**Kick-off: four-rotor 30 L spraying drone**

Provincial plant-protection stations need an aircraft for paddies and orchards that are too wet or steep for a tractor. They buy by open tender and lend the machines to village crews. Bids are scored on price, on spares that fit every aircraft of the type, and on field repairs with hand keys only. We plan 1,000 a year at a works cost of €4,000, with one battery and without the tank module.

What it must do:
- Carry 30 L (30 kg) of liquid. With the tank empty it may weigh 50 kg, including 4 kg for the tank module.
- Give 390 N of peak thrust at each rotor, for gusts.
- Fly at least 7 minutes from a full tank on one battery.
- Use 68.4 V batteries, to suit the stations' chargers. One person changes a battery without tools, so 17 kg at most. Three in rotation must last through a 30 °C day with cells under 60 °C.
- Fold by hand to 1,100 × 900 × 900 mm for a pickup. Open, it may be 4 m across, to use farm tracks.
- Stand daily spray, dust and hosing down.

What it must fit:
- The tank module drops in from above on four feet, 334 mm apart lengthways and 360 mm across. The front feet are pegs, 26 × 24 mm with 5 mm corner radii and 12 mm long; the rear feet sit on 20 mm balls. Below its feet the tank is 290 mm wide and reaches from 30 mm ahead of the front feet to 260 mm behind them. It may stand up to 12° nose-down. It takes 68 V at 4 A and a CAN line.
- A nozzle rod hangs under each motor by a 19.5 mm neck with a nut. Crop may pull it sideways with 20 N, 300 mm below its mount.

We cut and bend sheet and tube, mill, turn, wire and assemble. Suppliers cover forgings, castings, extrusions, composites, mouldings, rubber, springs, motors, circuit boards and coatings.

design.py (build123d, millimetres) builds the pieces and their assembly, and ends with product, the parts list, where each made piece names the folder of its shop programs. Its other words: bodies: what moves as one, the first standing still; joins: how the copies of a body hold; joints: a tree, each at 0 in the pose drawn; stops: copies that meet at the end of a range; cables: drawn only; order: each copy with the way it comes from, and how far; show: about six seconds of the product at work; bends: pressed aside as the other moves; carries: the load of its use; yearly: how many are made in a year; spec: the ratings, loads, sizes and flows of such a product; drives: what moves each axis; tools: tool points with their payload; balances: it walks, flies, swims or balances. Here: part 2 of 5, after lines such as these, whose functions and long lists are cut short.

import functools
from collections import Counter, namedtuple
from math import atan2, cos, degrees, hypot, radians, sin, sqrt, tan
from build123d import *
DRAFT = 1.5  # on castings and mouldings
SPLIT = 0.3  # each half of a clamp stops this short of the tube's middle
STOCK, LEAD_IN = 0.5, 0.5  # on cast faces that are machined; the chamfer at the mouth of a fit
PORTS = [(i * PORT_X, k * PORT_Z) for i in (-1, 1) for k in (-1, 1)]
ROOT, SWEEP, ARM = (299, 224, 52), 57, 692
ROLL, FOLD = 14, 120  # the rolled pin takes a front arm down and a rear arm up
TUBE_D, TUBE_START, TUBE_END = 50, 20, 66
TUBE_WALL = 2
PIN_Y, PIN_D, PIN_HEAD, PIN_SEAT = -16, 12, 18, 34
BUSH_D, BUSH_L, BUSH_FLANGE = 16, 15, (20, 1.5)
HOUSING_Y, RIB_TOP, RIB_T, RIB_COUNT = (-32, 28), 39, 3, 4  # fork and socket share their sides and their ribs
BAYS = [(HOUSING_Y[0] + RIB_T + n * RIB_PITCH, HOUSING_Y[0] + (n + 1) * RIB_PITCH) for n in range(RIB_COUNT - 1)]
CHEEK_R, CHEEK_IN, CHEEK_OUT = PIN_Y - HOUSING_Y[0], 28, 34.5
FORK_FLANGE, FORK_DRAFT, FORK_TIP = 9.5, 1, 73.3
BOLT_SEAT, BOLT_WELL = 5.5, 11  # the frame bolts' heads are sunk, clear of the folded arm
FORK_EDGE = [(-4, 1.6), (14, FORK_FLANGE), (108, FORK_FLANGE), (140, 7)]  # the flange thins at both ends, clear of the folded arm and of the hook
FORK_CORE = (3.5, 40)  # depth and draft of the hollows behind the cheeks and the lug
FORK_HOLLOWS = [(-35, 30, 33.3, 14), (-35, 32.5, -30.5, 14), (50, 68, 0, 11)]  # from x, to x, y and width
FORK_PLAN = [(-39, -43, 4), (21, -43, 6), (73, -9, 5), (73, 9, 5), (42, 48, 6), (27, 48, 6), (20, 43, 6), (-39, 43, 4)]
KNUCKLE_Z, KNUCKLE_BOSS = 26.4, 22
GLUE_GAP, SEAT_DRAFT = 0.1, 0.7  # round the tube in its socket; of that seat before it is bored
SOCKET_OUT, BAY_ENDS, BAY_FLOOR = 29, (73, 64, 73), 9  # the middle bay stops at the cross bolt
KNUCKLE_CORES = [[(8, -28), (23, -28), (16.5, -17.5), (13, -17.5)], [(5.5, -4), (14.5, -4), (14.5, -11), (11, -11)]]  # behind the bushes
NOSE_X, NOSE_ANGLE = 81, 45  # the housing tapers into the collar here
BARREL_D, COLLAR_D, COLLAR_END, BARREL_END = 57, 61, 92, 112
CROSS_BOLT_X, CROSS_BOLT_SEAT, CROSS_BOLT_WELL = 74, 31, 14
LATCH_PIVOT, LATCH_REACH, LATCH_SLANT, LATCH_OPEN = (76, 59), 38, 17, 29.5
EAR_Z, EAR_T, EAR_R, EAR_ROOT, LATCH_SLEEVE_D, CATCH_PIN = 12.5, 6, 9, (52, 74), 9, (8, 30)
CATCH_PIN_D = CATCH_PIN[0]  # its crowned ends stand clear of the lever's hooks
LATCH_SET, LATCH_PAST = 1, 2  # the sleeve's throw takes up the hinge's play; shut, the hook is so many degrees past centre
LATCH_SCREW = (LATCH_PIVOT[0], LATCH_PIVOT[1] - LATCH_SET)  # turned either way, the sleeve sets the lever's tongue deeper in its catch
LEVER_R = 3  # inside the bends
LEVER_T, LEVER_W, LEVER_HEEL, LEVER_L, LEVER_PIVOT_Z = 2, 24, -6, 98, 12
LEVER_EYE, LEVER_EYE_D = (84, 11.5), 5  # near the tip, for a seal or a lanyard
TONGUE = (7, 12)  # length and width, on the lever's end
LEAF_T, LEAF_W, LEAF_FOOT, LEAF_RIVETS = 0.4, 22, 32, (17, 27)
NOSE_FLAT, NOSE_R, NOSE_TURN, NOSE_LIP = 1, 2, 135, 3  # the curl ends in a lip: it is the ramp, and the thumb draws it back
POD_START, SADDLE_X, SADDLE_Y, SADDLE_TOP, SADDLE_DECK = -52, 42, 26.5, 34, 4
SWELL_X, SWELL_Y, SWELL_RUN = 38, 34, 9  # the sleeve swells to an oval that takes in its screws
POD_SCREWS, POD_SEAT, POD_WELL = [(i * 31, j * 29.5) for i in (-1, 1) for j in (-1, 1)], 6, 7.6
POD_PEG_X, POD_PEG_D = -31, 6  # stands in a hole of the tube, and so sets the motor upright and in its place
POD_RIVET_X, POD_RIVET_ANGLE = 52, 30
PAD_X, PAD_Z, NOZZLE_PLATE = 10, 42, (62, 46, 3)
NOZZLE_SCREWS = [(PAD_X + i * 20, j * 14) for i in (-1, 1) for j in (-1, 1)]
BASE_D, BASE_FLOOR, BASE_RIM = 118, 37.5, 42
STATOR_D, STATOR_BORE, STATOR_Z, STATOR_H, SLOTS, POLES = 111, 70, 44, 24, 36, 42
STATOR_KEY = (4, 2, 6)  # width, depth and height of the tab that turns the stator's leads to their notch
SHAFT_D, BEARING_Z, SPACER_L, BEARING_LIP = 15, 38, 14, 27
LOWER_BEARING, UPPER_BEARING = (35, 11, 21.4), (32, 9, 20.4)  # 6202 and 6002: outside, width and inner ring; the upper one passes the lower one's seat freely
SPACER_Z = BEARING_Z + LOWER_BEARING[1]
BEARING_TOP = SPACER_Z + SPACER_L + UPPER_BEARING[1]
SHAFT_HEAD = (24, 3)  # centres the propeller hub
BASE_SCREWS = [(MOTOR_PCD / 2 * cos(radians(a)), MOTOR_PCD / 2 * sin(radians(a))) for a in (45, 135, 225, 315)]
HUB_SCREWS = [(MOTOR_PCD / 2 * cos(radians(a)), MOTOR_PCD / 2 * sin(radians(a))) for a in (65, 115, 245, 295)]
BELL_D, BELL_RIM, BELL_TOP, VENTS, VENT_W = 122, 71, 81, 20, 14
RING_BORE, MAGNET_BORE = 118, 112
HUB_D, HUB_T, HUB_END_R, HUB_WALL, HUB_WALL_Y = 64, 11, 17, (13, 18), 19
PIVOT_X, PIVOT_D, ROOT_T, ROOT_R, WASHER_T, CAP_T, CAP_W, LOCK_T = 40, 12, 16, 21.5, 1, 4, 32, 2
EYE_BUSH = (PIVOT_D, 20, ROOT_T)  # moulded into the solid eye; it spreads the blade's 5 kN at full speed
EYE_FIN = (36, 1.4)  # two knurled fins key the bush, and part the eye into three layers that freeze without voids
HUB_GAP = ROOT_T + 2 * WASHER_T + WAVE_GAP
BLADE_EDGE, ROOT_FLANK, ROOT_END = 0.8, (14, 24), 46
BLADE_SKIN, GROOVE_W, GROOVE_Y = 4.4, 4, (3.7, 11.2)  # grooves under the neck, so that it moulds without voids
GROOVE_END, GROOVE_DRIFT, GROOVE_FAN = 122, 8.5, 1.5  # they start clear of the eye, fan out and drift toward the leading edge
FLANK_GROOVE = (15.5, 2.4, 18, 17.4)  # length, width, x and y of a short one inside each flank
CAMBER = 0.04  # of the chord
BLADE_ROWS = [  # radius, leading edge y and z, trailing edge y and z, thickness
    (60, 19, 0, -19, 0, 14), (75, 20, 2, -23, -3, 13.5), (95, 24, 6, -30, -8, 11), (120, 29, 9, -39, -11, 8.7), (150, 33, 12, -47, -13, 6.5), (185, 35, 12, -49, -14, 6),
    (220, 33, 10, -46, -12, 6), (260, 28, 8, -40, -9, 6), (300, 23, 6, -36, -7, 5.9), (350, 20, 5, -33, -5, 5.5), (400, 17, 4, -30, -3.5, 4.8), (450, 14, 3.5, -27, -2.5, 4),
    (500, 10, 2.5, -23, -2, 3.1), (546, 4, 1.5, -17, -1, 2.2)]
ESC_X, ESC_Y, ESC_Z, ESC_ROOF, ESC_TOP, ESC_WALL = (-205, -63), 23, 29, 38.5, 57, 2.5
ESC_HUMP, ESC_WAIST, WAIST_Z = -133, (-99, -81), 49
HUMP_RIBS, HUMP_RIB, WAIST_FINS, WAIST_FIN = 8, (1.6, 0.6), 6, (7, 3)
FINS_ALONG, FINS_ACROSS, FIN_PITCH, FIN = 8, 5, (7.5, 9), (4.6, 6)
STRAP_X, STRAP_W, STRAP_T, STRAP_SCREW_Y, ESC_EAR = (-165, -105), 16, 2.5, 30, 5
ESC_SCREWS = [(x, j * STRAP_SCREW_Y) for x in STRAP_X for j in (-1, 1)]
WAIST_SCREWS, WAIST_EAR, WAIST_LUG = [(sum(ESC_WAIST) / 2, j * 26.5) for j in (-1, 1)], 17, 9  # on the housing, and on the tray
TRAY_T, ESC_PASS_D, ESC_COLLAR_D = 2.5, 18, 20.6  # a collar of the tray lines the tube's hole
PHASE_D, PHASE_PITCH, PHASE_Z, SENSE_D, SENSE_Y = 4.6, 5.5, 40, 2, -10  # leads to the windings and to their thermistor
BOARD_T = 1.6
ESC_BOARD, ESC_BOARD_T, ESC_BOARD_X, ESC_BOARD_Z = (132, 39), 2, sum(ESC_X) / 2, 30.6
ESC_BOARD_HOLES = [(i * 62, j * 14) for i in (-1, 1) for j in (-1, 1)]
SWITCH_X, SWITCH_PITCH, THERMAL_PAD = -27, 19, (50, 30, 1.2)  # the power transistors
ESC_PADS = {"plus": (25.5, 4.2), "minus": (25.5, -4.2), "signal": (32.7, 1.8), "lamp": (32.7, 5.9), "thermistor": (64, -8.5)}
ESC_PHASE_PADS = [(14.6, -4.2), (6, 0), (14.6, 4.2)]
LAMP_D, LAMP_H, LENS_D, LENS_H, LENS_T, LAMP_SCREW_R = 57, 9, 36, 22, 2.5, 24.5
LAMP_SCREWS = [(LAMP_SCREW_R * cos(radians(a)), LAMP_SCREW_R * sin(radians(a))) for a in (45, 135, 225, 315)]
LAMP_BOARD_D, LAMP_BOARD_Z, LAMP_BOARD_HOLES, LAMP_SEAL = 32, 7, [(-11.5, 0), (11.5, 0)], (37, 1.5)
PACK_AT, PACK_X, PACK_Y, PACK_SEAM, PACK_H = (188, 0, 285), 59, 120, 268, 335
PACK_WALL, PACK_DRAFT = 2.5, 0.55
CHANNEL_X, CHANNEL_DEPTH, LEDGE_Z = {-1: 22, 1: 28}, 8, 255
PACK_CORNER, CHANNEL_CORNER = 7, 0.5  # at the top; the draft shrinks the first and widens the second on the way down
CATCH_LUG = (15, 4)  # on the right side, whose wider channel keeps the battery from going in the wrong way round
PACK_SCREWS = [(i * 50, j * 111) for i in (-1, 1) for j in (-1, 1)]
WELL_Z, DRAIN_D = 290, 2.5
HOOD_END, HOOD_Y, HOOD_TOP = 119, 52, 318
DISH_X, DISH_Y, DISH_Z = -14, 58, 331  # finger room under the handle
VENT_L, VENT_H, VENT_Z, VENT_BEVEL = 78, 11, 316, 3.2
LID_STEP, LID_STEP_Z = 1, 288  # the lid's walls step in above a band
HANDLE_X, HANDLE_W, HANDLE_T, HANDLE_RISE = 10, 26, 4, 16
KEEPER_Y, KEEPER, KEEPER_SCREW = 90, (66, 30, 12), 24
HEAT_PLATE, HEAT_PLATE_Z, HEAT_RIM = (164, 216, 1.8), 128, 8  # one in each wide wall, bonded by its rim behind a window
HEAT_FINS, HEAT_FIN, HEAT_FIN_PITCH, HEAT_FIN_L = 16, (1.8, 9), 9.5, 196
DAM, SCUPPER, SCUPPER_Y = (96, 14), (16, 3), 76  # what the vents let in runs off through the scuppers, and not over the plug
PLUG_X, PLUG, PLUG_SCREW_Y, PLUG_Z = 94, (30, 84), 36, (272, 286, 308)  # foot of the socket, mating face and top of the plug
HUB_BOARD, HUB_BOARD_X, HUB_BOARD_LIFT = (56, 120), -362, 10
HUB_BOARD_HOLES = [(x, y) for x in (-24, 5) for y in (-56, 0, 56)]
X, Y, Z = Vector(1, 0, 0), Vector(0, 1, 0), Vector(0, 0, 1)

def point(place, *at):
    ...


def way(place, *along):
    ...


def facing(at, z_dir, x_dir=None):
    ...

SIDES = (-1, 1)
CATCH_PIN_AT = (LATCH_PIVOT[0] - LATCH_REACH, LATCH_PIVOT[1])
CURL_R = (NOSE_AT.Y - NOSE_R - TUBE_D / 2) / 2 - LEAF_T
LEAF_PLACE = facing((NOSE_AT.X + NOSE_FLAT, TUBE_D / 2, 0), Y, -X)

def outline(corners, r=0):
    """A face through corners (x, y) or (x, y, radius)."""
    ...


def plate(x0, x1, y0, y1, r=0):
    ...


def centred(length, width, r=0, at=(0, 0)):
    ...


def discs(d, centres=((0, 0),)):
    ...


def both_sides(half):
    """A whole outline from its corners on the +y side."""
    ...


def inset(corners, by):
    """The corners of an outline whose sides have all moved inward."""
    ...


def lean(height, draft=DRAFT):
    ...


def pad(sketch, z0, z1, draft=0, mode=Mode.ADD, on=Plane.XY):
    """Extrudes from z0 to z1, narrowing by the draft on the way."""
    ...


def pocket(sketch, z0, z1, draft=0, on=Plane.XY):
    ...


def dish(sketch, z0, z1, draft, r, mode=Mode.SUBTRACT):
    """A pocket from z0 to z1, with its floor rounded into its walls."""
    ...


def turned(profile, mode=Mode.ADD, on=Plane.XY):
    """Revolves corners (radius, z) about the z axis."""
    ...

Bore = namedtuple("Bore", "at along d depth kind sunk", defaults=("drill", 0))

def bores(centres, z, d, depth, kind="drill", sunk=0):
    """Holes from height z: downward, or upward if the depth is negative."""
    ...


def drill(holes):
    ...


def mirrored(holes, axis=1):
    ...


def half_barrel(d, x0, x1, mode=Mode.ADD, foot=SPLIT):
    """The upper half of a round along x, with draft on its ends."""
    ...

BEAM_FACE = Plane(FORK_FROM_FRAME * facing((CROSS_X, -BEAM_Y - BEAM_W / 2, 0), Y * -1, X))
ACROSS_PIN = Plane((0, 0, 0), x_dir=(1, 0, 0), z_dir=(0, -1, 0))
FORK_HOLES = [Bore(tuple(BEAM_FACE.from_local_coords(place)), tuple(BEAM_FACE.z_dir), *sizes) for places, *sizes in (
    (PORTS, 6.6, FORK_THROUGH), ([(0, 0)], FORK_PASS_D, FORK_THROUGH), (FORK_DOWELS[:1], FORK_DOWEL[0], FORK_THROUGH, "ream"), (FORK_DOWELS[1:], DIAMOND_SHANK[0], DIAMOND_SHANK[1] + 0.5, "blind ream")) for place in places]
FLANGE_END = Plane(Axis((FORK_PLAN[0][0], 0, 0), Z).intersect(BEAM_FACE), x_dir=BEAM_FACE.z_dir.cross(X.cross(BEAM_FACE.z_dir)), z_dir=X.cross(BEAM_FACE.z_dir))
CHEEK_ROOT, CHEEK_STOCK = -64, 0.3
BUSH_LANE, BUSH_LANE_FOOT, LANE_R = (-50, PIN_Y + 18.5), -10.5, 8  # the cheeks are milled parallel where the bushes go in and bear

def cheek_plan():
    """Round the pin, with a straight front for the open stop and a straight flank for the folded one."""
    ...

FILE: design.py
@functools.cache
def fork_casting():
    """Two ribbed cheeks, and a wall between them that shuts the leads in on the latch's side."""
    grow, gap, wall = lean(CHEEK_R - CHEEK_ROOT, FORK_DRAFT), CHEEK_IN - CHEEK_STOCK, BAYS[-1][1]
    comb = [(-50, RIB_TOP - 0.5), (-50, gap), (40, gap), (40, RIB_TOP - 0.5)]
    for y0, y1 in reversed(BAYS):
        comb += [(y1, RIB_TOP - 0.5), (y1, CHEEK_OUT), (y0, CHEEK_OUT), (y0, RIB_TOP - 0.5)]
    with BuildPart() as cheek:
        pad(outline(inset(comb, -grow)), CHEEK_ROOT, CHEEK_R + 1, FORK_DRAFT)
        pad(plate(wall - grow, 40, -5, gap + 3), CHEEK_ROOT, CHEEK_R - 1, FORK_DRAFT)
        pad(cheek_plan(), -50, 50, mode=Mode.INTERSECT, on=ACROSS_PIN)
        split(bisect_by=Plane.XZ, keep=Keep.BOTTOM)
    with BuildPart() as lug:
        pad(centred(40, 8.5, at=(CATCH_PIN_AT[1], 0)), 0, CATCH_PIN_AT[0] + 10, FORK_DRAFT)
        pad(outline([(CATCH_PIN_AT[1] - 9.5, 0), (CATCH_PIN_AT[1] + 9.5, 0), (CATCH_PIN_AT[1] + 8, CATCH_PIN_AT[0] + 8, 7.5), (CATCH_PIN_AT[1] - 8, CATCH_PIN_AT[0] + 8, 7.5)]), -9, 9, mode=Mode.INTERSECT, on=ACROSS_PIN)
    with BuildPart() as fork:
        pad(outline([(x, y, r + 2) for x, y, r in inset(FORK_PLAN, -2)]), CHEEK_ROOT, 36, FORK_DRAFT)
        pad(outline([*FORK_EDGE, (FORK_EDGE[-1][0], -1), (FORK_EDGE[0][0], -1)]), -90, 90, mode=Mode.INTERSECT, on=FLANGE_END)
        add([cheek.part, mirror(cheek.part, Plane.XZ, mode=Mode.PRIVATE), lug.part])
        split(bisect_by=BEAM_FACE, keep=Keep.TOP)
        split(bisect_by=Plane.YZ.offset(FORK_TIP), keep=Keep.BOTTOM)  # a flat for the gate
        for x0, x1, y, width in FORK_HOLLOWS:
            start, end = (Axis((x, y, 0), Z).intersect(BEAM_FACE) for x in (x0, x1))
            pocket(plate(0, (end - start).length, -width / 2, width / 2, width / 2 - 0.5), 0, *FORK_CORE, on=Plane(start, x_dir=end - start, z_dir=BEAM_FACE.z_dir))
    return fork.part


def make_hinge_fork_left():
    with BuildPart() as fork:
        add(fork_casting())
        drill(FORK_HOLES)
        pocket(discs(BOLT_WELL, PORTS), BOLT_SEAT, FORK_TIP, on=BEAM_FACE)
        pocket(plate(*BUSH_LANE, -CHEEK_IN, CHEEK_IN, LANE_R), CHEEK_R + 1, BUSH_LANE_FOOT)
        drill([Bore((PIN_Y, j * (RIB_TOP + 1), 0), (0, -j, 0), PIN_HEAD + 2, RIB_TOP + 1 - PIN_SEAT) for j in SIDES])  # seats of the pin's head and washer
        drill([Bore((PIN_Y, j * PIN_SEAT, 0), (0, -j, 0), PIN_D, PIN_SEAT, sunk=LEAD_IN) for j in SIDES])
        drill([Bore((CATCH_PIN_AT[1], 5, CATCH_PIN_AT[0]), (0, -1, 0), CATCH_PIN_D, 10)])  # the pin's own ends are chamfered
    return fork.part


def make_hinge_fork_right():
    with BuildPart() as fork:
        add(mirror(make_hinge_fork_left(), Plane.XZ, mode=Mode.PRIVATE))
    return fork.part


LEAD_WAY = (19, 24, 6, (11.5, 0))  # into the tube
SHOULDER = CHEEK_R - lean(CHEEK_IN - 1)  # meets the cheeks at both ends of the fold
EAR_GAP_FOOT, EAR_STOCK = SOCKET_OUT + 3, 0.3  # the ears' inner faces are milled down to here


def socket_core(reach=1):
    """The slide that forms the tube's seat, and the way for the leads in its floor."""
    mouth = TUBE_D / 2 + GLUE_GAP - 0.3
    with BuildPart(mode=Mode.PRIVATE) as core:
        pad(discs(2 * (mouth + lean(reach, SEAT_DRAFT))), BARREL_END + reach, TUBE_START, SEAT_DRAFT, on=Plane.YZ)
        pad(centred(*LEAD_WAY), TUBE_START, SHOULDER - 0.5, 2, on=Plane.YZ)
    return core.part


def ear_core(reach=1):
    """The slide that parts the latch's ears."""
    tip = LATCH_PIVOT[1] + EAR_R + reach
    gap = EAR_Z - EAR_STOCK + lean(reach, FORK_DRAFT)
    return pad(plate(EAR_ROOT[0] - 4, LATCH_PIVOT[0] + EAR_R + 3, -gap, gap), -tip, -SOCKET_OUT + 2, FORK_DRAFT, Mode.PRIVATE, Plane.XZ)


@functools.cache
def socket_casting():
    """A closed, ribbed housing that tapers into a collar round the tube. Its knuckle lies flush with its side."""
    stop, side, web, collar = radians(FOLD - 90 + DRAFT), HOUSING_Y[0], KNUCKLE_Z - STOCK, COLLAR_D / 2
    corner = (SHOULDER + CHEEK_R * sin(stop)) / cos(stop)
    flank = lambda y: corner - (y - side) * tan(stop)
    plan = [(SHOULDER, SOCKET_OUT, 2), (SHOULDER, PIN_Y + SHOULDER * tan(stop / 2)), (corner, side), (NOSE_X + 3, side), (NOSE_X + 3, SOCKET_OUT)]
    with BuildPart() as hollows:
        for (y0, y1), end in zip(BAYS, BAY_ENDS):
            back = lambda y: max(TUBE_START, flank(y) + RIB_T + 1.5)
            pad(outline([(back(y0), y0), (end, y0), (end, y1), (back(y1), y1)], 2.5), RIB_TOP, BAY_FLOOR, 1)
        for corners in KNUCKLE_CORES:
            pad(outline(corners, 1.5), KNUCKLE_Z + 1, RIB_T - 1, 1)
        half_barrel(BARREL_D, TUBE_START - 4, BARREL_END, Mode.SUBTRACT, 0)
    with BuildPart() as housing:
        pad(outline(plan), 0, RIB_TOP, DRAFT)
        with BuildSketch() as knuckle:
            with Locations((CHEEK_R, PIN_Y)):
                SlotCenterToCenter(2 * CHEEK_R, 2 * CHEEK_R)
        pad(knuckle.sketch, 0, web, DRAFT)
        turned([(0, -2 * CHEEK_R), (2 * collar, -2 * CHEEK_R), (2 * collar, NOSE_X - collar / tan(radians(NOSE_ANGLE))), (collar - 2, NOSE_X + 2 / tan(radians(NOSE_ANGLE))), (0, NOSE_X + 2 / tan(radians(NOSE_ANGLE)))], Mode.INTERSECT, Plane.YZ)
    with BuildPart() as ear:
        pad(outline([(EAR_ROOT[0], SOCKET_OUT - 3), (EAR_ROOT[1], SOCKET_OUT - 3), (LATCH_PIVOT[0] + EAR_R + 3, LATCH_PIVOT[1] + EAR_R, EAR_R), (LATCH_PIVOT[0] - EAR_R + 1, LATCH_PIVOT[1] + EAR_R, EAR_R)]), 0, EAR_Z + EAR_T, DRAFT)
        add(ear_core(), mode=Mode.SUBTRACT)
    with BuildPart() as socket:
        add([housing.part, ear.part])
        pad(discs(KNUCKLE_BOSS, [(0, PIN_Y)]), web, KNUCKLE_Z + STOCK, DRAFT)
        half_barrel(COLLAR_D, min(BAY_ENDS) + 4, COLLAR_END, foot=0)
        half_barrel(BARREL_D, COLLAR_END - 3, BARREL_END, foot=0)
        add(hollows.part, mode=Mode.SUBTRACT)
        pocket(discs(CROSS_BOLT_WELL, [(CROSS_BOLT_X, 0)]), CROSS_BOLT_SEAT, RIB_TOP, -DRAFT)
        pocket(discs(BUSH_D - 0.6, [(0, PIN_Y)]), KNUCKLE_Z + STOCK, 0, 1)
        mirror(about=Plane.XY)
        add(socket_core(), mode=Mode.SUBTRACT)
    return socket.part


SOCKET_HOLES = [*(hole for k in SIDES for hole in bores([(CROSS_BOLT_X, 0)], k * CROSS_BOLT_SEAT, 5.5, k * 10)), *bores([LATCH_SCREW], EAR_Z + EAR_T, 5.5, 2 * (EAR_Z + EAR_T) + 1)]


def make_arm_socket():
    with BuildPart() as socket:
        add(socket_casting())
        for k in SIDES:
            pocket(discs(KNUCKLE_BOSS + 1, [(0, PIN_Y)]), k * (KNUCKLE_Z + 1), k * KNUCKLE_Z)
            drill(bores([(0, PIN_Y)], k * KNUCKLE_Z, BUSH_D, k * (KNUCKLE_Z + 1), sunk=LEAD_IN))
        drill(SOCKET_HOLES)
        pocket(plate(EAR_ROOT[0] - 1, 2 * LATCH_PIVOT[0], EAR_GAP_FOOT, 2 * LATCH_PIVOT[1]), -EAR_Z, EAR_Z)
        drill([Bore((BARREL_END, 0, 0), (-1, 0, 0), TUBE_D + 2 * GLUE_GAP, BARREL_END - TUBE_START, sunk=LEAD_IN)])
    return socket.part


PIN_PLAY, PIN_HEAD_T, END_THREAD = 0.03, 3, 13
PIN_FOOT = -PIN_SEAT - 0.1  # the end screw bears on the pin, and doesn't draw the cheeks in
PIN_PROFILE = [(PIN_D / 2 - 1, PIN_FOOT), ((PIN_D - PIN_PLAY) / 2, PIN_FOOT + 1), ((PIN_D - PIN_PLAY) / 2, PIN_SEAT), (PIN_HEAD / 2, PIN_SEAT), (PIN_HEAD / 2, PIN_SEAT + PIN_HEAD_T - 1), (PIN_HEAD / 2 - 1, PIN_SEAT + PIN_HEAD_T)]


def headed_pin(profile):
    """A pin with a head, tapped M6 in its foot."""
    with BuildPart() as pin:
        turned([(0, profile[0][1]), *profile, (0, profile[-1][1])])
        drill(bores([(0, 0)], profile[0][1], 6, -END_THREAD, "blind tap"))
    return pin.part


def make_hinge_pin():
    return headed_pin(PIN_PROFILE)


def bush(bore, outside, length, edge=0.3):
    with BuildPart() as ring:
        turned([(bore / 2, 0), (outside / 2 - edge, 0), (outside / 2, edge), (outside / 2, length - edge), (outside / 2 - edge, length), (bore / 2, length)])
    return ring.part


LATCH_SLEEVE_HOLES = [*bores([(0, -LATCH_SET)], 2 * EAR_Z, 5.1, 2 * EAR_Z + 1),
                      *(Bore(tuple(out * (LATCH_SLEEVE_D / 2) + Z * (EAR_Z + dz)), tuple(-out), 2, LATCH_SLEEVE_D + 1) for out, dz in ((X, -4), (Y, 4)))]


def make_latch_sleeve():
    """An eccentric: a pin in its cross holes turns it, and the latch's screw locks it."""
    with BuildPart() as sleeve:
        pad(discs(LATCH_SLEEVE_D), 0, 2 * EAR_Z)
        drill(LATCH_SLEEVE_HOLES)
    return sleeve.part


def lever_side():
    """The corners of a side plate above its bend: a handle, and a hook whose flank draws the pin in like a cam."""
    at = lambda reach, angle: (-reach * cos(radians(angle)), LEVER_PIVOT_Z + reach * sin(radians(angle)))
    r, bend = CATCH_PIN_D / 2, LEVER_T + LEVER_R
    throat = LATCH_SLANT + degrees(r / LATCH_REACH)
    flank = lambda angle: at((LATCH_REACH * cos(radians(LATCH_PAST)) + r) / cos(radians(angle - LATCH_SLANT + LATCH_PAST)), angle)
    x, z = LEVER_EYE
    eye = [(LEVER_L, 11, 3), (x + 8, 12, 2), (x + 4, z + 6, 4), (x - 4, z + 6.5, 4), (x - 8, 14.5, 3)]
    return [(LEVER_L, bend, 0), *eye, (14, 28, 20), (-14, 28, 20), (*at(LATCH_REACH + 5, 33), 6), (*at(LATCH_REACH + 12, 22), 8), (*at(LATCH_REACH + 11, 6), 2.5),
            (*flank(6), 2), (*flank(throat - 0.6), r - 0.2), (*at(hypot(LATCH_REACH - r - 0.5, r), throat + 0.8), r - 0.2), (*at(LATCH_REACH - r - 2, -6), 3), (LEVER_HEEL, bend + 2, 0), (LEVER_HEEL, bend, 0)]


LEVER_HOLES = [((0, LEVER_PIVOT_Z), LATCH_SLEEVE_D + 0.25), (LEVER_EYE, LEVER_EYE_D)]


def tongue():
    return outline(both_sides([(LEVER_L - 1, TONGUE[1] / 2), (LEVER_L + TONGUE[0], TONGUE[1] / 2, 1.5)]))


def make_latch_lever():
    half, bend = LEVER_W / 2, LEVER_T + LEVER_R
    with BuildPart() as lever:
        pad(outline([(-half, 0, bend), (half, 0, bend), (half, 2 * bend), (half - LEVER_T, 2 * bend), (half - LEVER_T, LEVER_T, LEVER_R), (LEVER_T - half, LEVER_T, LEVER_R), (LEVER_T - half, 2 * bend), (-half, 2 * bend)]), LEVER_HEEL, LEVER_L, on=Plane.YZ)
        for j in SIDES:
            pad(outline(lever_side()), j * half, j * (half - LEVER_T), on=Plane.XZ)
        pad(tongue(), 0, LEVER_T)
        for centre, d in LEVER_HOLES:
            pocket(discs(d, [centre]), -half, half, on=Plane.XZ)
    return lever.part


def leaf_rivet_holes():
    return discs(3.1, [(x, 0) for x in LEAF_RIVETS])


def make_spring_catch():
    """A hook that curls round the lever's tip and snaps over its tongue. Its foot lies under the lever."""
    with BuildSketch() as edge:
        with BuildLine():
            Line((LEAF_FOOT, LEAF_T / 2), (0, LEAF_T / 2))
            top = JernArc((0, LEAF_T / 2), (-1, 0), CURL_R + LEAF_T / 2, -180) @ 1
            Line(top, top + X * NOSE_FLAT)
            nose = JernArc(top + X * NOSE_FLAT, (1, 0), NOSE_R + LEAF_T / 2, NOSE_TURN)
            Line(nose @ 1, nose @ 1 + (nose % 1) * NOSE_LIP)
        trace(line_width=LEAF_T)
    with BuildPart() as leaf:
        pad(edge.sketch, -LEAF_W / 2, LEAF_W / 2, on=Plane.XZ)
        pocket(leaf_rivet_holes(), 0, LEAF_T)
    return leaf.part


def arm_tube(side):
    """Roll-wrapped carbon tube, bought cut and drilled; the holes for the safety catch go through both walls, so that it fits front and rear. A small hole in its underside, just short of the pod, drains it."""
    pod = Rot(-side * ROLL, 0, 0) * Pos(ARM, 0, 0)
    pod_holes = [*bores([(STRAP_X[1], 0)], TUBE_D / 2, ESC_COLLAR_D + 0.4, 8), *bores([(POD_START - 20, 0)], -TUBE_D / 2, 4, -4),
                 *bores([(POD_PEG_X, 0)], TUBE_D / 2, POD_PEG_D + 0.1, 4), *POD_RIVET_HOLES]
    with BuildPart() as tube:
        pad(discs(TUBE_D), TUBE_START, ARM + TUBE_END, on=Plane.YZ)
        pocket(discs(TUBE_D - 2 * TUBE_WALL), 0, ARM + TUBE_END, on=Plane.YZ)
        drill(bores([(CROSS_BOLT_X, 0)], TUBE_D / 2, 5.1, TUBE_D))
        drill([hole._replace(at=tuple(point(pod, *hole.at)), along=tuple(way(pod, *hole.along))) for hole in pod_holes])
        drill([Bore(tuple(point(LEAF_PLACE, x, 0, 0)), (0, -1, 0), 3.1, TUBE_D) for x in LEAF_RIVETS])
    return tube.part


def make_arm_tube_left():
    return arm_tube(-1)


def make_arm_tube_right():
    return arm_tube(1)


# ---------------------------------------------------------------- Pod and motor

def pod_sleeve():
    """Half of the smooth sleeve round the tube: round at its ends."""
    r, swell = BARREL_D / 2, [(BARREL_D / 2, SWELL_X + SWELL_RUN), (SWELL_Y + 1, SWELL_X - 2)]
    with BuildPart() as sleeve:
        with BuildSketch(Plane.YZ):
            SlotOverall(2 * SWELL_Y, BARREL_D + 1)
        extrude(amount=TUBE_END + 1, both=True)
        turned([(0, POD_START - 1), (r, POD_START - 1), *((y, -x) for y, x in swell), *reversed(swell), (r, TUBE_END + 1), (0, TUBE_END + 1)], Mode.INTERSECT, Plane.YZ)
        pad(plate(POD_START, TUBE_END, -2 * r, 2 * r), SPLIT, 2 * r, DRAFT, Mode.INTERSECT)
    return sleeve.part


def swell_hollows():
    """Between the screws the oval is cored out to an even wall."""
    wall, reach = (BARREL_D - TUBE_D) / 2, POD_SCREWS[-1][0] - 6
    with BuildPart(mode=Mode.PRIVATE) as room:
        with BuildSketch(Plane.YZ):
            SlotOverall(2 * (SWELL_Y - wall), TUBE_D - 1)
        extrude(amount=reach + 1, both=True)
        pad(centred(2 * reach, 2 * SWELL_Y), 0, TUBE_D, 2 * DRAFT, Mode.INTERSECT)
    return room.part


def tube_seat(x0, x1):
    pocket(discs(TUBE_D), x0 - 1, x1 + 1, on=Plane.YZ)


SADDLE_HOLES = bores(POD_SCREWS, SPLIT, 4, -7, "blind tap")


def pod_saddle_casting():
    under = SADDLE_TOP - SADDLE_DECK
    with BuildPart() as saddle:
        add(pod_sleeve())
        pad(plate(-SADDLE_X, SADDLE_X, -SADDLE_Y, SADDLE_Y, 12), SADDLE_TOP, 4, -DRAFT)  # the neck that carries the motor
        pocket(plate(-29.5, 29.5, 3.5 - SADDLE_Y, SADDLE_Y - 3.5, 2), under, 0, -DRAFT)
        for x0, x1 in ((3.5 - SADDLE_X, -32.5), (32.5, SADDLE_X - 3.5)):  # hollow between the ribs that bear on the tube
            for y0, y1 in ((-18, -6), (6, 18)):
                pocket(plate(x0, x1, y0, y1, 2), 10, under, DRAFT)
        add(swell_hollows(), mode=Mode.SUBTRACT)
        pad(discs(POD_PEG_D + 3, [(POD_PEG_X, 0)]), under, 20, DRAFT)
        tube_seat(POD_START, TUBE_END)
        peg, tip = POD_PEG_D / 2, TUBE_D / 2 - TUBE_WALL - 1.5
        turned([(0, tip), (peg - 0.8, tip), (peg - 0.05, tip + 1), (peg, TUBE_D / 2 + 1), (0, TUBE_D / 2 + 1)], on=Plane((POD_PEG_X, 0, 0)))
        pad(discs(LOWER_BEARING[0] - 0.1), SADDLE_TOP, BEARING_Z, DRAFT)  # centres the motor and closes its bearing seat
        pocket(discs(LOWER_BEARING[0] - 5), BEARING_Z, under, DRAFT)
        pocket(discs(4.7, BASE_SCREWS), SADDLE_TOP, under, DRAFT)
    return saddle.part


def make_pod_saddle():
    with BuildPart() as saddle:
        add(pod_saddle_casting())
        drill(SADDLE_HOLES)
    return saddle.part

POD_RIVET_HOLES = [Bore(tuple(X * POD_RIVET_X + out * (BARREL_D / 2)), tuple(-out), 4.1, 8) for out in ((Y * j).rotate(Axis.X, -j * POD_RIVET_ANGLE) for j in SIDES)]
CAP_HOLES = bores(NOZZLE_SCREWS, PAD_Z, 4, 9, "blind tap") + mirrored(POD_RIVET_HOLES, 2)


def pod_cap_casting():
    """The lower half of the clamp, drawn upside down, with the pad for a nozzle rod."""
    with BuildPart() as well:
        pad(centred(46, 33, 3, (PAD_X, 0)), PAD_Z, 10, DRAFT)
        add(pod_sleeve(), mode=Mode.SUBTRACT)
        pad(discs(9.5, NOZZLE_SCREWS), 9, PAD_Z + 1, DRAFT, Mode.SUBTRACT)
    with BuildPart() as cap:
        add(pod_sleeve())
        pad(centred(53, 40, 5, (PAD_X, 0)), 12, PAD_Z, DRAFT)
        add(well.part, mode=Mode.SUBTRACT)
        tube_seat(POD_START, TUBE_END)
        add(swell_hollows(), mode=Mode.SUBTRACT)
        pocket(discs(POD_WELL, POD_SCREWS), POD_SEAT, BARREL_D / 2, -FORK_DRAFT)
        pocket(discs(4.7, POD_SCREWS), POD_SEAT, 0, DRAFT)
    return cap.part


def make_pod_cap():
    with BuildPart() as cap:
        add(pod_cap_casting())
        drill(CAP_HOLES)
    return cap.part


def make_nozzle_plate():
    with BuildPart() as mount:
        pad(centred(*NOZZLE_PLATE[:2], 4, (PAD_X, 0)), 0, NOZZLE_PLATE[2])
        pocket(discs(4.5, NOZZLE_SCREWS), 0, NOZZLE_PLATE[2])
        pocket(discs(20, [(PAD_X, 0)]), 0, NOZZLE_PLATE[2])  # for the nozzle rod
    return mount.part


BASE_HOLES = bores(BASE_SCREWS, SADDLE_TOP, 4, -10, "blind tap")
STATOR_TOP = STATOR_Z + STATOR_H


def bearing_seats():
    """From the base's underside up, as radius and height."""
    lower, upper = LOWER_BEARING[0] / 2, UPPER_BEARING[0] / 2
    return [(lower + LEAD_IN, SADDLE_TOP), (lower, SADDLE_TOP + LEAD_IN), (lower, SPACER_Z + 1), (upper, SPACER_Z + 4), (upper, BEARING_TOP)]


def motor_base(cast):
    stock, seat, hub = STOCK * cast, STATOR_BORE / 2 - 0.02, LOWER_BEARING[0] / 2 + 3
    r, under, lip = BASE_D / 2, SADDLE_TOP - stock, BEARING_TOP - stock
    bore, rim, foot = bearing_seats(), [(seat, STATOR_TOP - LEAD_IN), (seat - LEAD_IN, STATOR_TOP)], [(r - LEAD_IN, under), (r, under + LEAD_IN)]
    if cast:
        foot = [(r + lean(stock + LEAD_IN), under)]
        bore, rim = [(bore[1][0] - stock, under), *((x - 1.8 * stock, z - stock) for x, z in bore[2:4]), (bore[4][0] - 2.6 * stock, lip)], [(seat + stock, STATOR_TOP)]
    with BuildPart() as base:
        turned([*foot, (r - 0.2, BASE_RIM), (r - 2.6, BASE_RIM), (r - 3, BASE_FLOOR), (seat + 2.5, BASE_FLOOR),
                (seat + 2.2, STATOR_Z + stock), (seat + 1.8 * stock, STATOR_Z + stock), *rim, (seat - 3, STATOR_TOP), (seat - 4, BASE_FLOOR), (hub + 1, BASE_FLOOR),
                (hub - 1, BEARING_TOP + 2), (BEARING_LIP / 2 + 0.1, BEARING_TOP + 2), (BEARING_LIP / 2, lip), *reversed(bore)])
        pocket(centred(12, STATOR_KEY[0] + 0.6, at=(-seat, 0)), STATOR_TOP, STATOR_TOP - STATOR_KEY[2] - 1, DRAFT)
        for x, y in BASE_SCREWS:  # bosses that tie the hub to the stator's seat
            pad(Rot(0, 0, degrees(atan2(y, x))) * plate(hub - 1, seat - 2, -4.5, 4.5), BASE_FLOOR - 1, BASE_FLOOR + 11, DRAFT)
        for angle in (60, 90, 120, 240, 270, 300):  # cooling air comes in here
            pocket(Rot(0, 0, angle) * plate(41, 53, -8, 8, 4), BASE_FLOOR, under, 3)
        pocket(outline(both_sides([(BASE_FLOOR, 11.5), (BASE_RIM + 1, 12.5)])), r - 6, r + 1, on=Plane((0, 0, 0), x_dir=(0, 0, 1), z_dir=(-1, 0, 0)))  # for the leads
        if not cast:
            drill(BASE_HOLES)
    return base.part


def make_motor_base():
    return motor_base(False)


BELL_BOSS_Z, BELL_ROOF, BELL_SHOULDER, VENT_SILL = BELL_TOP - 8.5, BELL_TOP - 3, BELL_TOP - 5, BELL_TOP - 6.5
BELL_ROOT, BELL_ROOT_R = BELL_TOP - 5.5, 2  # the roof thickens toward its hub and blends into it, for the propeller's turning moment
BELL_HOLES = bores(HUB_SCREWS, BELL_TOP, 4, BELL_TOP - BELL_BOSS_Z + 2, "tap")
BELL_ROOM = [(9.75, BEARING_TOP - 6), (MAGNET_BORE / 2 + 0.3, BEARING_TOP - 6), (MAGNET_BORE / 2, BELL_SHOULDER), (34, BELL_ROOF), (10, BELL_ROOT, BELL_ROOT_R)]


def bell_vents():
    vent = pad(plate(MAGNET_BORE / 2 - 2, BELL_D / 2 + 2, -VENT_W / 2, VENT_W / 2), BELL_TOP, VENT_SILL, 3, Mode.PRIVATE)
    return [Rot(0, 0, n * 360 / VENTS) * vent for n in range(VENTS)]


def motor_bell(cast):
    stock, r, spigot, bore = STOCK * cast, BELL_D / 2, RING_BORE / 2 - 0.02, SHAFT_D / 2
    nose = [(spigot + stock, STATOR_TOP)] if cast else [(spigot - LEAD_IN, STATOR_TOP), (spigot, STATOR_TOP + LEAD_IN)]
    mouth = [(bore + LEAD_IN, BELL_TOP), (bore - 1.7 * stock, BELL_TOP - LEAD_IN - 1.7 * stock)]
    with BuildPart() as bell:
        turned([(bore - stock, BEARING_TOP - stock), (11, BEARING_TOP - stock), (MAGNET_BORE / 2 - 3, BEARING_TOP - stock), (MAGNET_BORE / 2 - 3, STATOR_TOP), *nose,
                (spigot + 1.3 * stock, BELL_RIM - stock), (r + lean(stock), BELL_RIM - stock), (r - 0.2, BELL_ROOF, 1.5), (34, BELL_TOP), *mouth])
        turned(BELL_ROOM, Mode.SUBTRACT)
        pad(discs(9.5, HUB_SCREWS), BELL_ROOF + 0.5, BELL_BOSS_Z, 3)
        with PolarLocations(0, VENTS // 2, 180 / VENTS):  # vanes throw the cooling air out through the rim
            pad(plate(36, MAGNET_BORE / 2 + 1, -1.2, 1.2), BELL_ROOF - 0.1, VENT_SILL - 1, 3)
        add(bell_vents(), mode=Mode.SUBTRACT)
        if not cast:
            drill(BELL_HOLES)
    return bell.part


def make_motor_bell():
    return motor_bell(False)


SHAFT_PRESS = 0.025  # only centres the bell: the end screw draws the head down on it
SHAFT_PROFILE = [(SHAFT_D / 2 - 0.5, BEARING_Z + 0.3), (SHAFT_D / 2, BEARING_Z + 0.8), (SHAFT_D / 2, BEARING_TOP), ((SHAFT_D + SHAFT_PRESS) / 2, BEARING_TOP), ((SHAFT_D + SHAFT_PRESS) / 2, BELL_TOP),
                 (SHAFT_HEAD[0] / 2 - 0.07, BELL_TOP), (SHAFT_HEAD[0] / 2 - 0.07, BELL_TOP + SHAFT_HEAD[1] - 0.5), (SHAFT_HEAD[0] / 2 - 0.57, BELL_TOP + SHAFT_HEAD[1])]
INNER_SPACER, OUTER_SPACER, PIVOT_SLEEVE = (SHAFT_D + 0.1, 19, SPACER_L), (28, UPPER_BEARING[0] - 0.1, SPACER_L), (8.2, PIVOT_D - 0.08, HUB_GAP)


def make_motor_shaft():
    return headed_pin(SHAFT_PROFILE)


def make_inner_spacer():
    return bush(*INNER_SPACER)


def make_outer_spacer():
    return bush(*OUTER_SPACER)


def make_stator():  # bought wound
    with BuildPart() as stator:
        with BuildSketch(Plane.XY.offset(STATOR_Z)):
            Circle(STATOR_D / 2)
            Circle(STATOR_BORE / 2, mode=Mode.SUBTRACT)
            with PolarLocations(STATOR_D / 2, SLOTS, 180 / SLOTS):
                Rectangle(8, 2.5, mode=Mode.SUBTRACT)
        extrude(amount=STATOR_H)
        pad(centred(2 * STATOR_KEY[1], STATOR_KEY[0], at=(-STATOR_BORE / 2, 0)), STATOR_TOP, STATOR_TOP - STATOR_KEY[2])
        with PolarLocations(45.5, SLOTS):  # a coil on each tooth
            with Locations((0, 0, STATOR_Z + STATOR_H / 2)):
                Box(13, 6, STATOR_H + 9)
    return stator.part


def make_magnet_ring():  # bought with its magnets bonded in
    with BuildPart() as ring:
        pad(discs(BELL_D), STATOR_Z, BELL_RIM)
        pocket(discs(RING_BORE), STATOR_Z, BELL_RIM)
        with PolarLocations((MAGNET_BORE + RING_BORE) / 4 + 0.25, POLES):
            with Locations((0, 0, STATOR_Z + STATOR_H / 2)):
                Box((RING_BORE - MAGNET_BORE) / 2 + 0.5, 7, STATOR_H - 1)
    return ring.part


# ---------------------------------------------------------------- Propeller

PIVOTS = [(-PIVOT_X, 0), (PIVOT_X, 0)]


def hub_plan(grow=0):
    r, end = HUB_D / 2 + grow, HUB_END_R + grow
    with BuildSketch() as plan:
        Circle(r)
        SlotCenterToCenter(2 * PIVOT_X, 2 * end)
        fillet([v for v in plan.vertices() if abs(hypot(v.X, v.Y) - r) < 0.01 and abs(abs(v.Y) - end) < 0.01], 10)
    return plan.sketch


def hub_walls():
    return [plate(*sorted(i * x for x in HUB_WALL), -HUB_WALL_Y, HUB_WALL_Y, 1) for i in (-1, 1)]


def make_propeller_hub():
    with BuildPart() as hub:
        pad(hub_plan(), 0, HUB_T)
        for wall in hub_walls():  # they carry the cap and stop the blades
            pad(wall, HUB_T, HUB_T + HUB_GAP)
        for d, centres in ((4.5, HUB_SCREWS), (8, PIVOTS)):
            pocket(discs(d, centres), 0, HUB_T)
        drill(bores([(0, 0)], 0, SHAFT_HEAD[0], -HUB_T, sunk=LEAD_IN))
    return hub.part


def make_propeller_cap():
    with BuildPart() as cap:
        with BuildSketch():
            SlotCenterToCenter(2 * PIVOT_X, CAP_W)
            SlotOverall(2 * HUB_WALL[1] + 8, 7, mode=Mode.SUBTRACT)
            with Locations(*PIVOTS):
                Circle(8.4 / 2, mode=Mode.SUBTRACT)
        extrude(amount=CAP_T)
    return cap.part


def make_pivot_sleeve():
    return bush(*PIVOT_SLEEVE)


def spread(radius):
    """Grows from 0 at the root to 1 at the blade's widest part."""
    return min(1, (radius - BLADE_ROWS[0][0]) / (BLADE_ROWS[5][0] - BLADE_ROWS[0][0]))


def mean_line(c, radius, lead_y, lead_z, trail_y, trail_z):
    """A point at a share c of the chord."""
    arch = CAMBER * (lead_y - trail_y) * spread(radius)
    return Vector(radius - PIVOT_X, lead_y + (trail_y - lead_y) * c, lead_z + (trail_z - lead_z) * c + 4 * arch * c * (1 - c))


def aerofoil(row):
    """An arched section with a round nose and a blunt trailing edge; at the root it is symmetric."""
    *chord, thickness = row

    def surface(c, side):
        fullness = (2.969 * sqrt(c) - 1.26 * c - 3.516 * c ** 2 + 2.843 * c ** 3 - 1.036 * c ** 4)
        share = (0.5 + side * 0.25 * spread(chord[0]) * min(1, 3 * sqrt(c))) * thickness * fullness + BLADE_EDGE / 2 * c
        return mean_line(c, *chord) + Z * (side * share)
    steps = [k / 8 for k in range(-8, 9)]
    points = [surface(s * s, 1 if s > 0 else -1) for s in steps]
    return Wire([Edge.make_spline(points, parameters=[s + 1 for s in steps]), Edge.make_line(points[-1], points[0])])


def make_eye_bush():
    (bore, outside, length), (across, thick) = EYE_BUSH, EYE_FIN
    with BuildPart() as spool:
        pad(discs(outside), -length / 2, length / 2)
        for k in SIDES:
            pad(discs(across), k * (length / 2 - BLADE_SKIN - thick), k * (length / 2 - BLADE_SKIN))
        pocket(discs(bore), -length / 2, length / 2)
    return spool.part


def blade_grooves():
    """They follow the load along the neck, and grow shallow toward the tip."""
    half = GROOVE_W / 2
    with BuildSketch(mode=Mode.PRIVATE) as plan:
        for y in (j * y for j in SIDES for y in GROOVE_Y):
            tip = [(GROOVE_END, (y + k * half) * GROOVE_FAN + GROOVE_DRIFT, half) for k in SIDES]
            start = sqrt((EYE_FIN[0] / 2 + 2.5 + half) ** 2 - y ** 2) - half
            add(outline([(start, y - half, half - 0.1), *tip, (start, y + half, half - 0.1)]))
        length, width, x, y = FLANK_GROOVE
        with Locations((x, -y), (x, y)):
            SlotOverall(length, width)
    return plan.sketch


@functools.cache
def make_blade_anticlockwise():
    """Blades are paired by their moment, and each rotor is balanced with them."""
    flank, half, (near, far) = PIVOT_X - HUB_WALL[1], ROOT_T / 2, ROOT_FLANK  # the flank meets the hub's wall at a quarter turn
    with BuildPart() as root:  # its end slopes away into the neck
        pad(outline(both_sides([(-ROOT_R, ROOT_R, ROOT_R - 0.5), (8, ROOT_R), (near, flank), (far, flank, 10), (ROOT_END, 9)])), 0, half, 1)
        pad(outline([(-ROOT_R - 1, -1), (-ROOT_R - 1, half), (near + 3, half), (ROOT_END, half / 6), (ROOT_END, -1)]), -2 * flank, 2 * flank, mode=Mode.INTERSECT, on=Plane.XZ)
        mirror(about=Plane.XY)
    with BuildPart() as blade:
        add(Solid.make_loft([aerofoil(row) for row in BLADE_ROWS]))
        split(bisect_by=Plane.YZ.offset(far - 3.5), keep=Keep.TOP)
        add(root.part)
        with BuildPart(mode=Mode.SUBTRACT):
            pad(blade_grooves(), -15, 15, 0.75)
            add(Pos(0, 0, -BLADE_SKIN) * blade.part, mode=Mode.INTERSECT)
        add(make_eye_bush(), mode=Mode.SUBTRACT)
        pocket(discs(PIVOT_D + 1), -half, half)
    return blade.part


def make_blade_clockwise():
    with BuildPart() as blade:
        add(mirror(make_blade_anticlockwise(), Plane.XZ, mode=Mode.PRIVATE))
    return blade.part


# ---------------------------------------------------------------- Speed controller and lamp

PHASE_Y = [k * PHASE_PITCH for k in (-1, 0, 1)]
PHASE_NOTCH = [(-14, ESC_Z), (14, ESC_Z), (12.5, PHASE_Z + 4.5, 3), (-12.5, PHASE_Z + 4.5, 3)]
GROMMET_X, GROMMET_T = ESC_X[1] - 3.5, 4
ESC_POSTS = [(ESC_BOARD_X + x, y) for x, y in ESC_BOARD_HOLES]


def controller_ears(z0, z1):
    for x in STRAP_X:
        for j in SIDES:
            pad(outline([(x - 7, j * (ESC_Y - 1.5)), (x + 7, j * (ESC_Y - 1.5)), (x + 4.5, j * (STRAP_SCREW_Y + 4.5), 4), (x - 4.5, j * (STRAP_SCREW_Y + 4.5), 4)]), z0, z1, DRAFT)


def waist_ears(z0, z1):
    for x, y in WAIST_SCREWS:
        j = y / abs(y)
        pad(outline([(x - 4.5, j * (ESC_Y - 2)), (x + 4.5, j * (ESC_Y - 2)), (x + 4, y + j * 4, 3.5), (x - 4, y + j * 4, 3.5)]), z0, z1, DRAFT)


def make_controller_housing():
    (x0, x1), wall = ESC_X, ESC_WALL
    hump = lambda by: outline(inset([(-ESC_Y - 1, ESC_Z - 9), (ESC_Y + 1, ESC_Z - 9), (ESC_Y + 1, ESC_TOP - 8), (ESC_Y - 7, ESC_TOP), (7 - ESC_Y, ESC_TOP), (-ESC_Y - 1, ESC_TOP - 8)], by))
    def shell(by):
        with BuildPart(mode=Mode.PRIVATE) as form:
            pad(plate(x0 + by, x1 - by, by - ESC_Y, ESC_Y - by, 5 - by), ESC_Z, ESC_TOP + 1, DRAFT)
            pad(hump(by), x0, x1, mode=Mode.INTERSECT, on=Plane.YZ)
            pocket(outline([(x0 - 1, ESC_ROOF - by), (ESC_HUMP + by - 1, ESC_ROOF - by), (ESC_HUMP + by + 1, ESC_TOP + 2), (x0 - 1, ESC_TOP + 2)]), -ESC_Y, ESC_Y, on=Plane.XZ)
            pocket(outline([(ESC_WAIST[0] - by, ESC_TOP + 2), (ESC_WAIST[0] + 1 - by, WAIST_Z - by), (ESC_WAIST[1] - 1 + by, WAIST_Z - by), (ESC_WAIST[1] + by, ESC_TOP + 2)]), -ESC_Y, ESC_Y, on=Plane.XZ)
        return form.part
    with BuildPart() as housing:
        add(shell(0))
        add(shell(wall), mode=Mode.SUBTRACT)
        controller_ears(ESC_Z, ESC_Z + ESC_EAR)
        pocket(discs(3.6, ESC_SCREWS), ESC_Z + ESC_EAR, ESC_Z, DRAFT)
        waist_ears(ESC_Z, ESC_Z + WAIST_EAR)
        pocket(discs(3.9, WAIST_SCREWS), ESC_Z + WAIST_EAR, ESC_Z, DRAFT)
        for n in range(HUMP_RIBS):
            pad(centred(ESC_WAIST[0] - ESC_HUMP - 6, HUMP_RIB[0], at=((ESC_HUMP + ESC_WAIST[0]) / 2, 4 * (n - (HUMP_RIBS - 1) / 2))), ESC_TOP, ESC_TOP + HUMP_RIB[1], 10)
        for n in range(WAIST_FINS):
            pad(centred(*WAIST_FIN, at=(sum(ESC_WAIST) / 2, 6 * (n - (WAIST_FINS - 1) / 2))), WAIST_Z, ESC_TOP - 1, 2)
        with BuildPart():  # guards the fins
            pad(centred(5, 2 * ESC_Y - 4, 1.5, (x0 + 4, 0)), ESC_ROOF, ESC_TOP + 1, DRAFT)
            pad(hump(0), x0, x1, mode=Mode.INTERSECT, on=Plane.YZ)
        fin = pad(centred(*FIN), ESC_ROOF, ESC_TOP - 1, 2, Mode.PRIVATE)
        with Locations((x0 + 11.5 + (FINS_ALONG - 1) * FIN_PITCH[0] / 2, 0)):
            with GridLocations(*FIN_PITCH, FINS_ALONG, FINS_ACROSS):
                add(fin)
        pocket(outline(PHASE_NOTCH), GROMMET_X, x1 + 1, on=Plane.YZ)
    return housing.part


def make_phase_grommet():
    with BuildPart() as plug:
        pad(outline(PHASE_NOTCH), 0, GROMMET_T)
        pocket(discs(PHASE_D, [(y, PHASE_Z) for y in PHASE_Y]), 0, GROMMET_T)
        pocket(discs(SENSE_D, [(SENSE_Y, PHASE_Z)]), 0, GROMMET_T)
    return plug.part


def make_controller_tray():
    (x0, x1), under, skirt = ESC_X, ESC_Z - TRAY_T, 18
    with BuildPart() as tray:
        pad(plate(x0, x1, -ESC_Y, ESC_Y, 5), ESC_Z, skirt, 1)
        for a, b in ((x0 + 2, STRAP_X[0] - 1), (STRAP_X[0] + 1, STRAP_X[1] - 12), (STRAP_X[1] - 10, STRAP_X[1] + 10), (STRAP_X[1] + 12, x1 - 2)):  # ribs bear on the tube
            dish(plate(a, b, 2 - ESC_Y, ESC_Y - 2, 2), skirt, under, 1, 1.2)
        tube_seat(x0, x1)
        controller_ears(ESC_Z, under)
        waist_ears(ESC_Z, ESC_Z - WAIST_LUG)
        pad(discs(ESC_COLLAR_D, [(STRAP_X[1], 0)]), under + 0.5, TUBE_D / 2 - 5, 1)
        pad(discs(5.5, ESC_POSTS), ESC_Z, ESC_BOARD_Z, DRAFT)
        pad(discs(5.5, ESC_POSTS), under + 0.5, under - 4, DRAFT)
        pad(discs(3, [(ESC_BOARD_X + SWITCH_X, j * 8) for j in SIDES]), ESC_Z, ESC_BOARD_Z, DRAFT)  # props under the transistors
        pocket(discs(1.9, ESC_POSTS), ESC_BOARD_Z, ESC_BOARD_Z - 7, 0.5)
        pocket(discs(3.4, ESC_SCREWS), ESC_Z, under)
        pocket(discs(2.4, WAIST_SCREWS), ESC_Z, ESC_Z - WAIST_LUG, 0.5)
        pocket(discs(ESC_PASS_D, [(STRAP_X[1], 0)]), TUBE_D / 2 - 5, ESC_Z, 1)
    return tray.part


STRAP_TOP = ESC_Z - TRAY_T - 0.5  # the screws draw this gap up
STRAP_SPLAY = 3.5  # of its legs, where the mould's halves shut on each other


def strap_arch(radius):
    side = (radius * cos(radians(STRAP_SPLAY)), STRAP_TOP + radius * sin(radians(STRAP_SPLAY)))
    foot = side[0] + lean(side[1] + 1, STRAP_SPLAY)
    with BuildSketch(mode=Mode.PRIVATE) as face:
        with BuildLine():
            Polyline((-side[0], side[1]), (-foot, -1), (foot, -1), side)
            ThreePointArc(side, (0, STRAP_TOP + radius), (-side[0], side[1]))
        make_face()
    return face.sketch


def make_controller_strap():
    """Drawn upside down, its feet on z = 0."""
    r = TUBE_D / 2
    with BuildPart() as strap:
        pad(strap_arch(r + STRAP_T), -STRAP_W, STRAP_W, on=Plane.YZ)
        pad(centred(STRAP_W + 2, 4 * r), 0, 3 * r, 1, Mode.INTERSECT)
        for j in SIDES:
            pad(outline([(-4, j * (r + 1)), (4, j * (r + 1)), (3.5, j * (STRAP_SCREW_Y + 3.5), 3), (-3.5, j * (STRAP_SCREW_Y + 3.5), 3)]), 0, 12, 1)
        pocket(strap_arch(r), -STRAP_W, STRAP_W, on=Plane.YZ)
        pocket(discs(2.4, [(0, j * STRAP_SCREW_Y) for j in SIDES]), 0, 12, 0.5)
    return strap.part


def board(shape, holes, d, thickness=BOARD_T):
    with BuildPart() as bare:
        pad(shape, 0, thickness)
        pocket(discs(d, holes), 0, thickness)
    return bare.part


def make_controller_board():
    return board(centred(*ESC_BOARD, 3) - discs(4.4, [ESC_PADS["plus"], ESC_PADS["minus"], *ESC_PHASE_PADS]), ESC_BOARD_HOLES, 2.4, ESC_BOARD_T)


def make_lamp_board():
    return board(discs(LAMP_BOARD_D), LAMP_BOARD_HOLES, 2.4)


def make_hub_board():
    return board(centred(*HUB_BOARD, 3), HUB_BOARD_HOLES, 3.2)


LAMP_GROOVE = 1.15


def make_lamp_holder():
    r, plug, seal, floor = LAMP_D / 2, TUBE_D / 2 - TUBE_WALL - 0.05, sum(LAMP_SEAL) / 2, 2
    with BuildPart() as holder:
        turned([(1.6, 0), (plug - 2.2, 0), (plug - 1.9, -10), (plug - 0.15, -10), (plug, 0), (r, 0), (r - 0.2, LAMP_H), (r - 2, LAMP_H), (r - 2.2, floor), (seal + 2.4, floor), (seal + 2.2, LAMP_H),
                (seal + 1, LAMP_H), (seal + 1, LAMP_H - LAMP_GROOVE), (seal - 1, LAMP_H - LAMP_GROOVE), (seal - 1, LAMP_H), (seal - 2.2, LAMP_H), (seal - 2.4, floor), (1.6, floor)])
        pad(discs(6.5, LAMP_SCREWS), floor, LAMP_H, 1)
        pad(discs(5.5, LAMP_BOARD_HOLES), floor, LAMP_BOARD_Z, 1)
        pocket(discs(1.9, LAMP_SCREWS), LAMP_H, 1.2, 0.5)
        pocket(discs(1.9, LAMP_BOARD_HOLES), LAMP_BOARD_Z, 1.3, 0.5)
    return holder.part


def make_lamp_lens():
    r, dome = LAMP_D / 2 - 0.2, LENS_D / 2
    with BuildPart() as lens:
        turned([(dome - 2, 0), (r, 0), (r - 0.1, LENS_T), (dome, LENS_T, 1), (dome - 2, 13, 3), (dome - 6, 15, 2), (dome - 8, LENS_H, 5), (0, LENS_H), (0, LENS_H - 2), (dome - 9.5, LENS_H - 2, 3), (dome - 7.6, 13.5, 3), (dome - 3.8, 11.6, 2)])
        pocket(discs(2.5, LAMP_SCREWS), 0, LENS_T)
    return lens.part


# ---------------------------------------------------------------- Battery

def pack_plan(by=0, channels=False):
    x, y = PACK_X, PACK_Y
    if not channels:
        return outline(inset(both_sides([(-x, y), (x, y)]), by), 9 - by)
    side = lambda c: [(-x, y - 20), (20 - x, y), (-c - 2, y), (-c, y - CHANNEL_DEPTH), (c, y - CHANNEL_DEPTH), (c + 2, y), (x - 20, y), (x, y - 20)]
    corners = [(j * a, j * b) for j in SIDES for a, b in side(CHANNEL_X[j])]
    radii = [PACK_CORNER - by if abs(b) != y - CHANNEL_DEPTH else CHANNEL_CORNER + by for a, b in corners]
    return outline([(*c, r) for c, r in zip(inset(corners, by + lean(PACK_SEAM - LEDGE_Z, PACK_DRAFT)), radii)])


def cell_room(mode):
    dish(pack_plan(PACK_WALL + 0.4, True), LEDGE_Z + PACK_WALL, PACK_WALL, PACK_DRAFT, PACK_WALL / 2, mode)


# On the inside of the rear and the front wall: z out of the case, y up.
HEAT_SEAT_X = PACK_X - PACK_WALL - 0.4 - lean(PACK_SEAM + PACK_WALL - HEAT_PLATE_Z, PACK_DRAFT)
HEAT_SEATS = [Rot(0, 0, turn) * facing((HEAT_SEAT_X, 0, HEAT_PLATE_Z), X.rotate(Axis.Y, PACK_DRAFT), Y) for turn in (0, 180)]
HEAT_WINDOW = (HEAT_PLATE[0] - 2 * HEAT_RIM, HEAT_PLATE[1] - 2 * HEAT_RIM)


def heat_window(seat, reach=PACK_WALL + 1):
    """Drawn by a slide."""
    return seat * pad(centred(*HEAT_WINDOW, 2), 0, reach, -3, Mode.PRIVATE)


def make_battery_case():
    """A channel down each side runs on a guide, and the band above it rests there."""
    width, reach = CATCH_LUG
    with BuildPart() as lug:  # a ramp below, and a square top for the catch
        pad(centred(width, 2 * reach, at=(0, PACK_Y)), PACK_SEAM, LEDGE_Z, PACK_DRAFT)
        pad(outline([(PACK_Y - 2, LEDGE_Z), (PACK_Y - 0.5, LEDGE_Z), (PACK_Y + reach + 0.7, PACK_SEAM), (PACK_Y - 2, PACK_SEAM)]), -width, width, mode=Mode.INTERSECT, on=Plane.YZ)
    with BuildPart() as case:
        pad(pack_plan(), PACK_SEAM, LEDGE_Z, PACK_DRAFT)
        pad(pack_plan(0.4, True), LEDGE_Z, 0, PACK_DRAFT)
        add(lug.part)
        pocket(pack_plan(PACK_WALL), PACK_SEAM, LEDGE_Z + PACK_WALL, PACK_DRAFT)
        cell_room(Mode.SUBTRACT)
        pad(discs(7, PACK_SCREWS), LEDGE_Z + 1, PACK_SEAM, PACK_DRAFT)
        pocket(discs(2.4, PACK_SCREWS), PACK_SEAM, LEDGE_Z + 1.5, 0.5)
        pad(plate(PACK_X - PACK_WALL, PACK_X, -DAM[0] / 2, DAM[0] / 2), PACK_SEAM, PACK_SEAM + DAM[1], 1)
        add([heat_window(seat) for seat in HEAT_SEATS], mode=Mode.SUBTRACT)
    return case.part


def heat_plate_section():
    """Its corners, as x across and z out of the case."""
    (width, _, base), (thick, high) = HEAT_PLATE, HEAT_FIN
    fins = [((n - (HEAT_FINS - 1) / 2) * HEAT_FIN_PITCH + dx, z) for n in range(HEAT_FINS) for dx, z in ((-thick / 2, 0), (-thick / 2, high), (thick / 2, high), (thick / 2, 0))]
    return [(-width / 2, -base), (-width / 2, 0), *fins, (width / 2, 0), (width / 2, -base)]


def make_heat_plate():
    width, length, _ = HEAT_PLATE
    with BuildPart() as sink:
        pad(outline(heat_plate_section()), -length / 2, length / 2, on=Plane.XZ)
        for j in SIDES:
            pocket(centred(width, length, at=(0, j * (HEAT_FIN_L + length) / 2)), 0, HEAT_FIN[1])
    return sink.part


KEEPER_POSTS = [(i * KEEPER_SCREW, 0) for i in (-1, 1)]
KEEPER_SCREWS = [(HANDLE_X + x, j * KEEPER_Y) for j in SIDES for x, y in KEEPER_POSTS]
PLUG_SCREWS = [(PLUG_X, j * PLUG_SCREW_Y) for j in SIDES]
WELL_DRAINS = [Bore((x, y / abs(y) * PACK_Y, WELL_Z + DRAIN_D / 2 + 0.1), (0, -y / abs(y), 0), DRAIN_D, 7) for x, y in PACK_SCREWS if x < 0]


def lid_form(by):
    with BuildPart(mode=Mode.PRIVATE) as hood:
        pad(outline(inset(both_sides([(PACK_X - 9, HOOD_Y), (HOOD_END - 8, HOOD_Y), (HOOD_END, HOOD_Y - 10)]), by)), PACK_SEAM, HOOD_TOP - by, DRAFT)
        chamfer(hood.edges().group_by(Axis.Z)[-1].sort_by(Axis.X)[1:], 9 - by / 2)
    with BuildPart(mode=Mode.PRIVATE) as form:
        pad(pack_plan(by + LID_STEP), PACK_SEAM, PACK_H - by, 1)
        fillet(form.edges().group_by(Axis.Z)[-1], 5 - by)
        pad(pack_plan(by), PACK_SEAM, LID_STEP_Z - by, 1)
        pocket(plate(DISH_X - 1.4 * by, PACK_X + 30, -DISH_Y - 1.4 * by, DISH_Y + 1.4 * by, 14 + 1.4 * by), PACK_H, DISH_Z - by, 45)
        add(hood.part)
    return form.part


def vent_mouth():
    return centred(VENT_L + 2 * VENT_BEVEL, VENT_H + 2 * VENT_BEVEL, 2 + VENT_BEVEL, (0, VENT_Z))


def vent_window(side):
    """With a bevelled mouth; drawn by a slide."""
    with BuildPart(mode=Mode.PRIVATE) as window:
        pad(centred(VENT_L, VENT_H, 2, (0, VENT_Z)), -side * PACK_Y, -side * (PACK_Y - 5), 2, on=Plane.XZ)
        pad(vent_mouth(), -side * PACK_Y, -side * (PACK_Y - VENT_BEVEL - 0.5), 45, on=Plane.XZ)
    return window.part


def scuppers():
    """Notches in the lid's rim, level with the cell seal."""
    width, height = SCUPPER
    return [pad(centred(3 * PACK_WALL, width, at=(i * (PACK_X - PACK_WALL / 2), j * SCUPPER_Y)), PACK_SEAM, PACK_SEAM + height, 10, Mode.PRIVATE) for i in SIDES for j in SIDES]
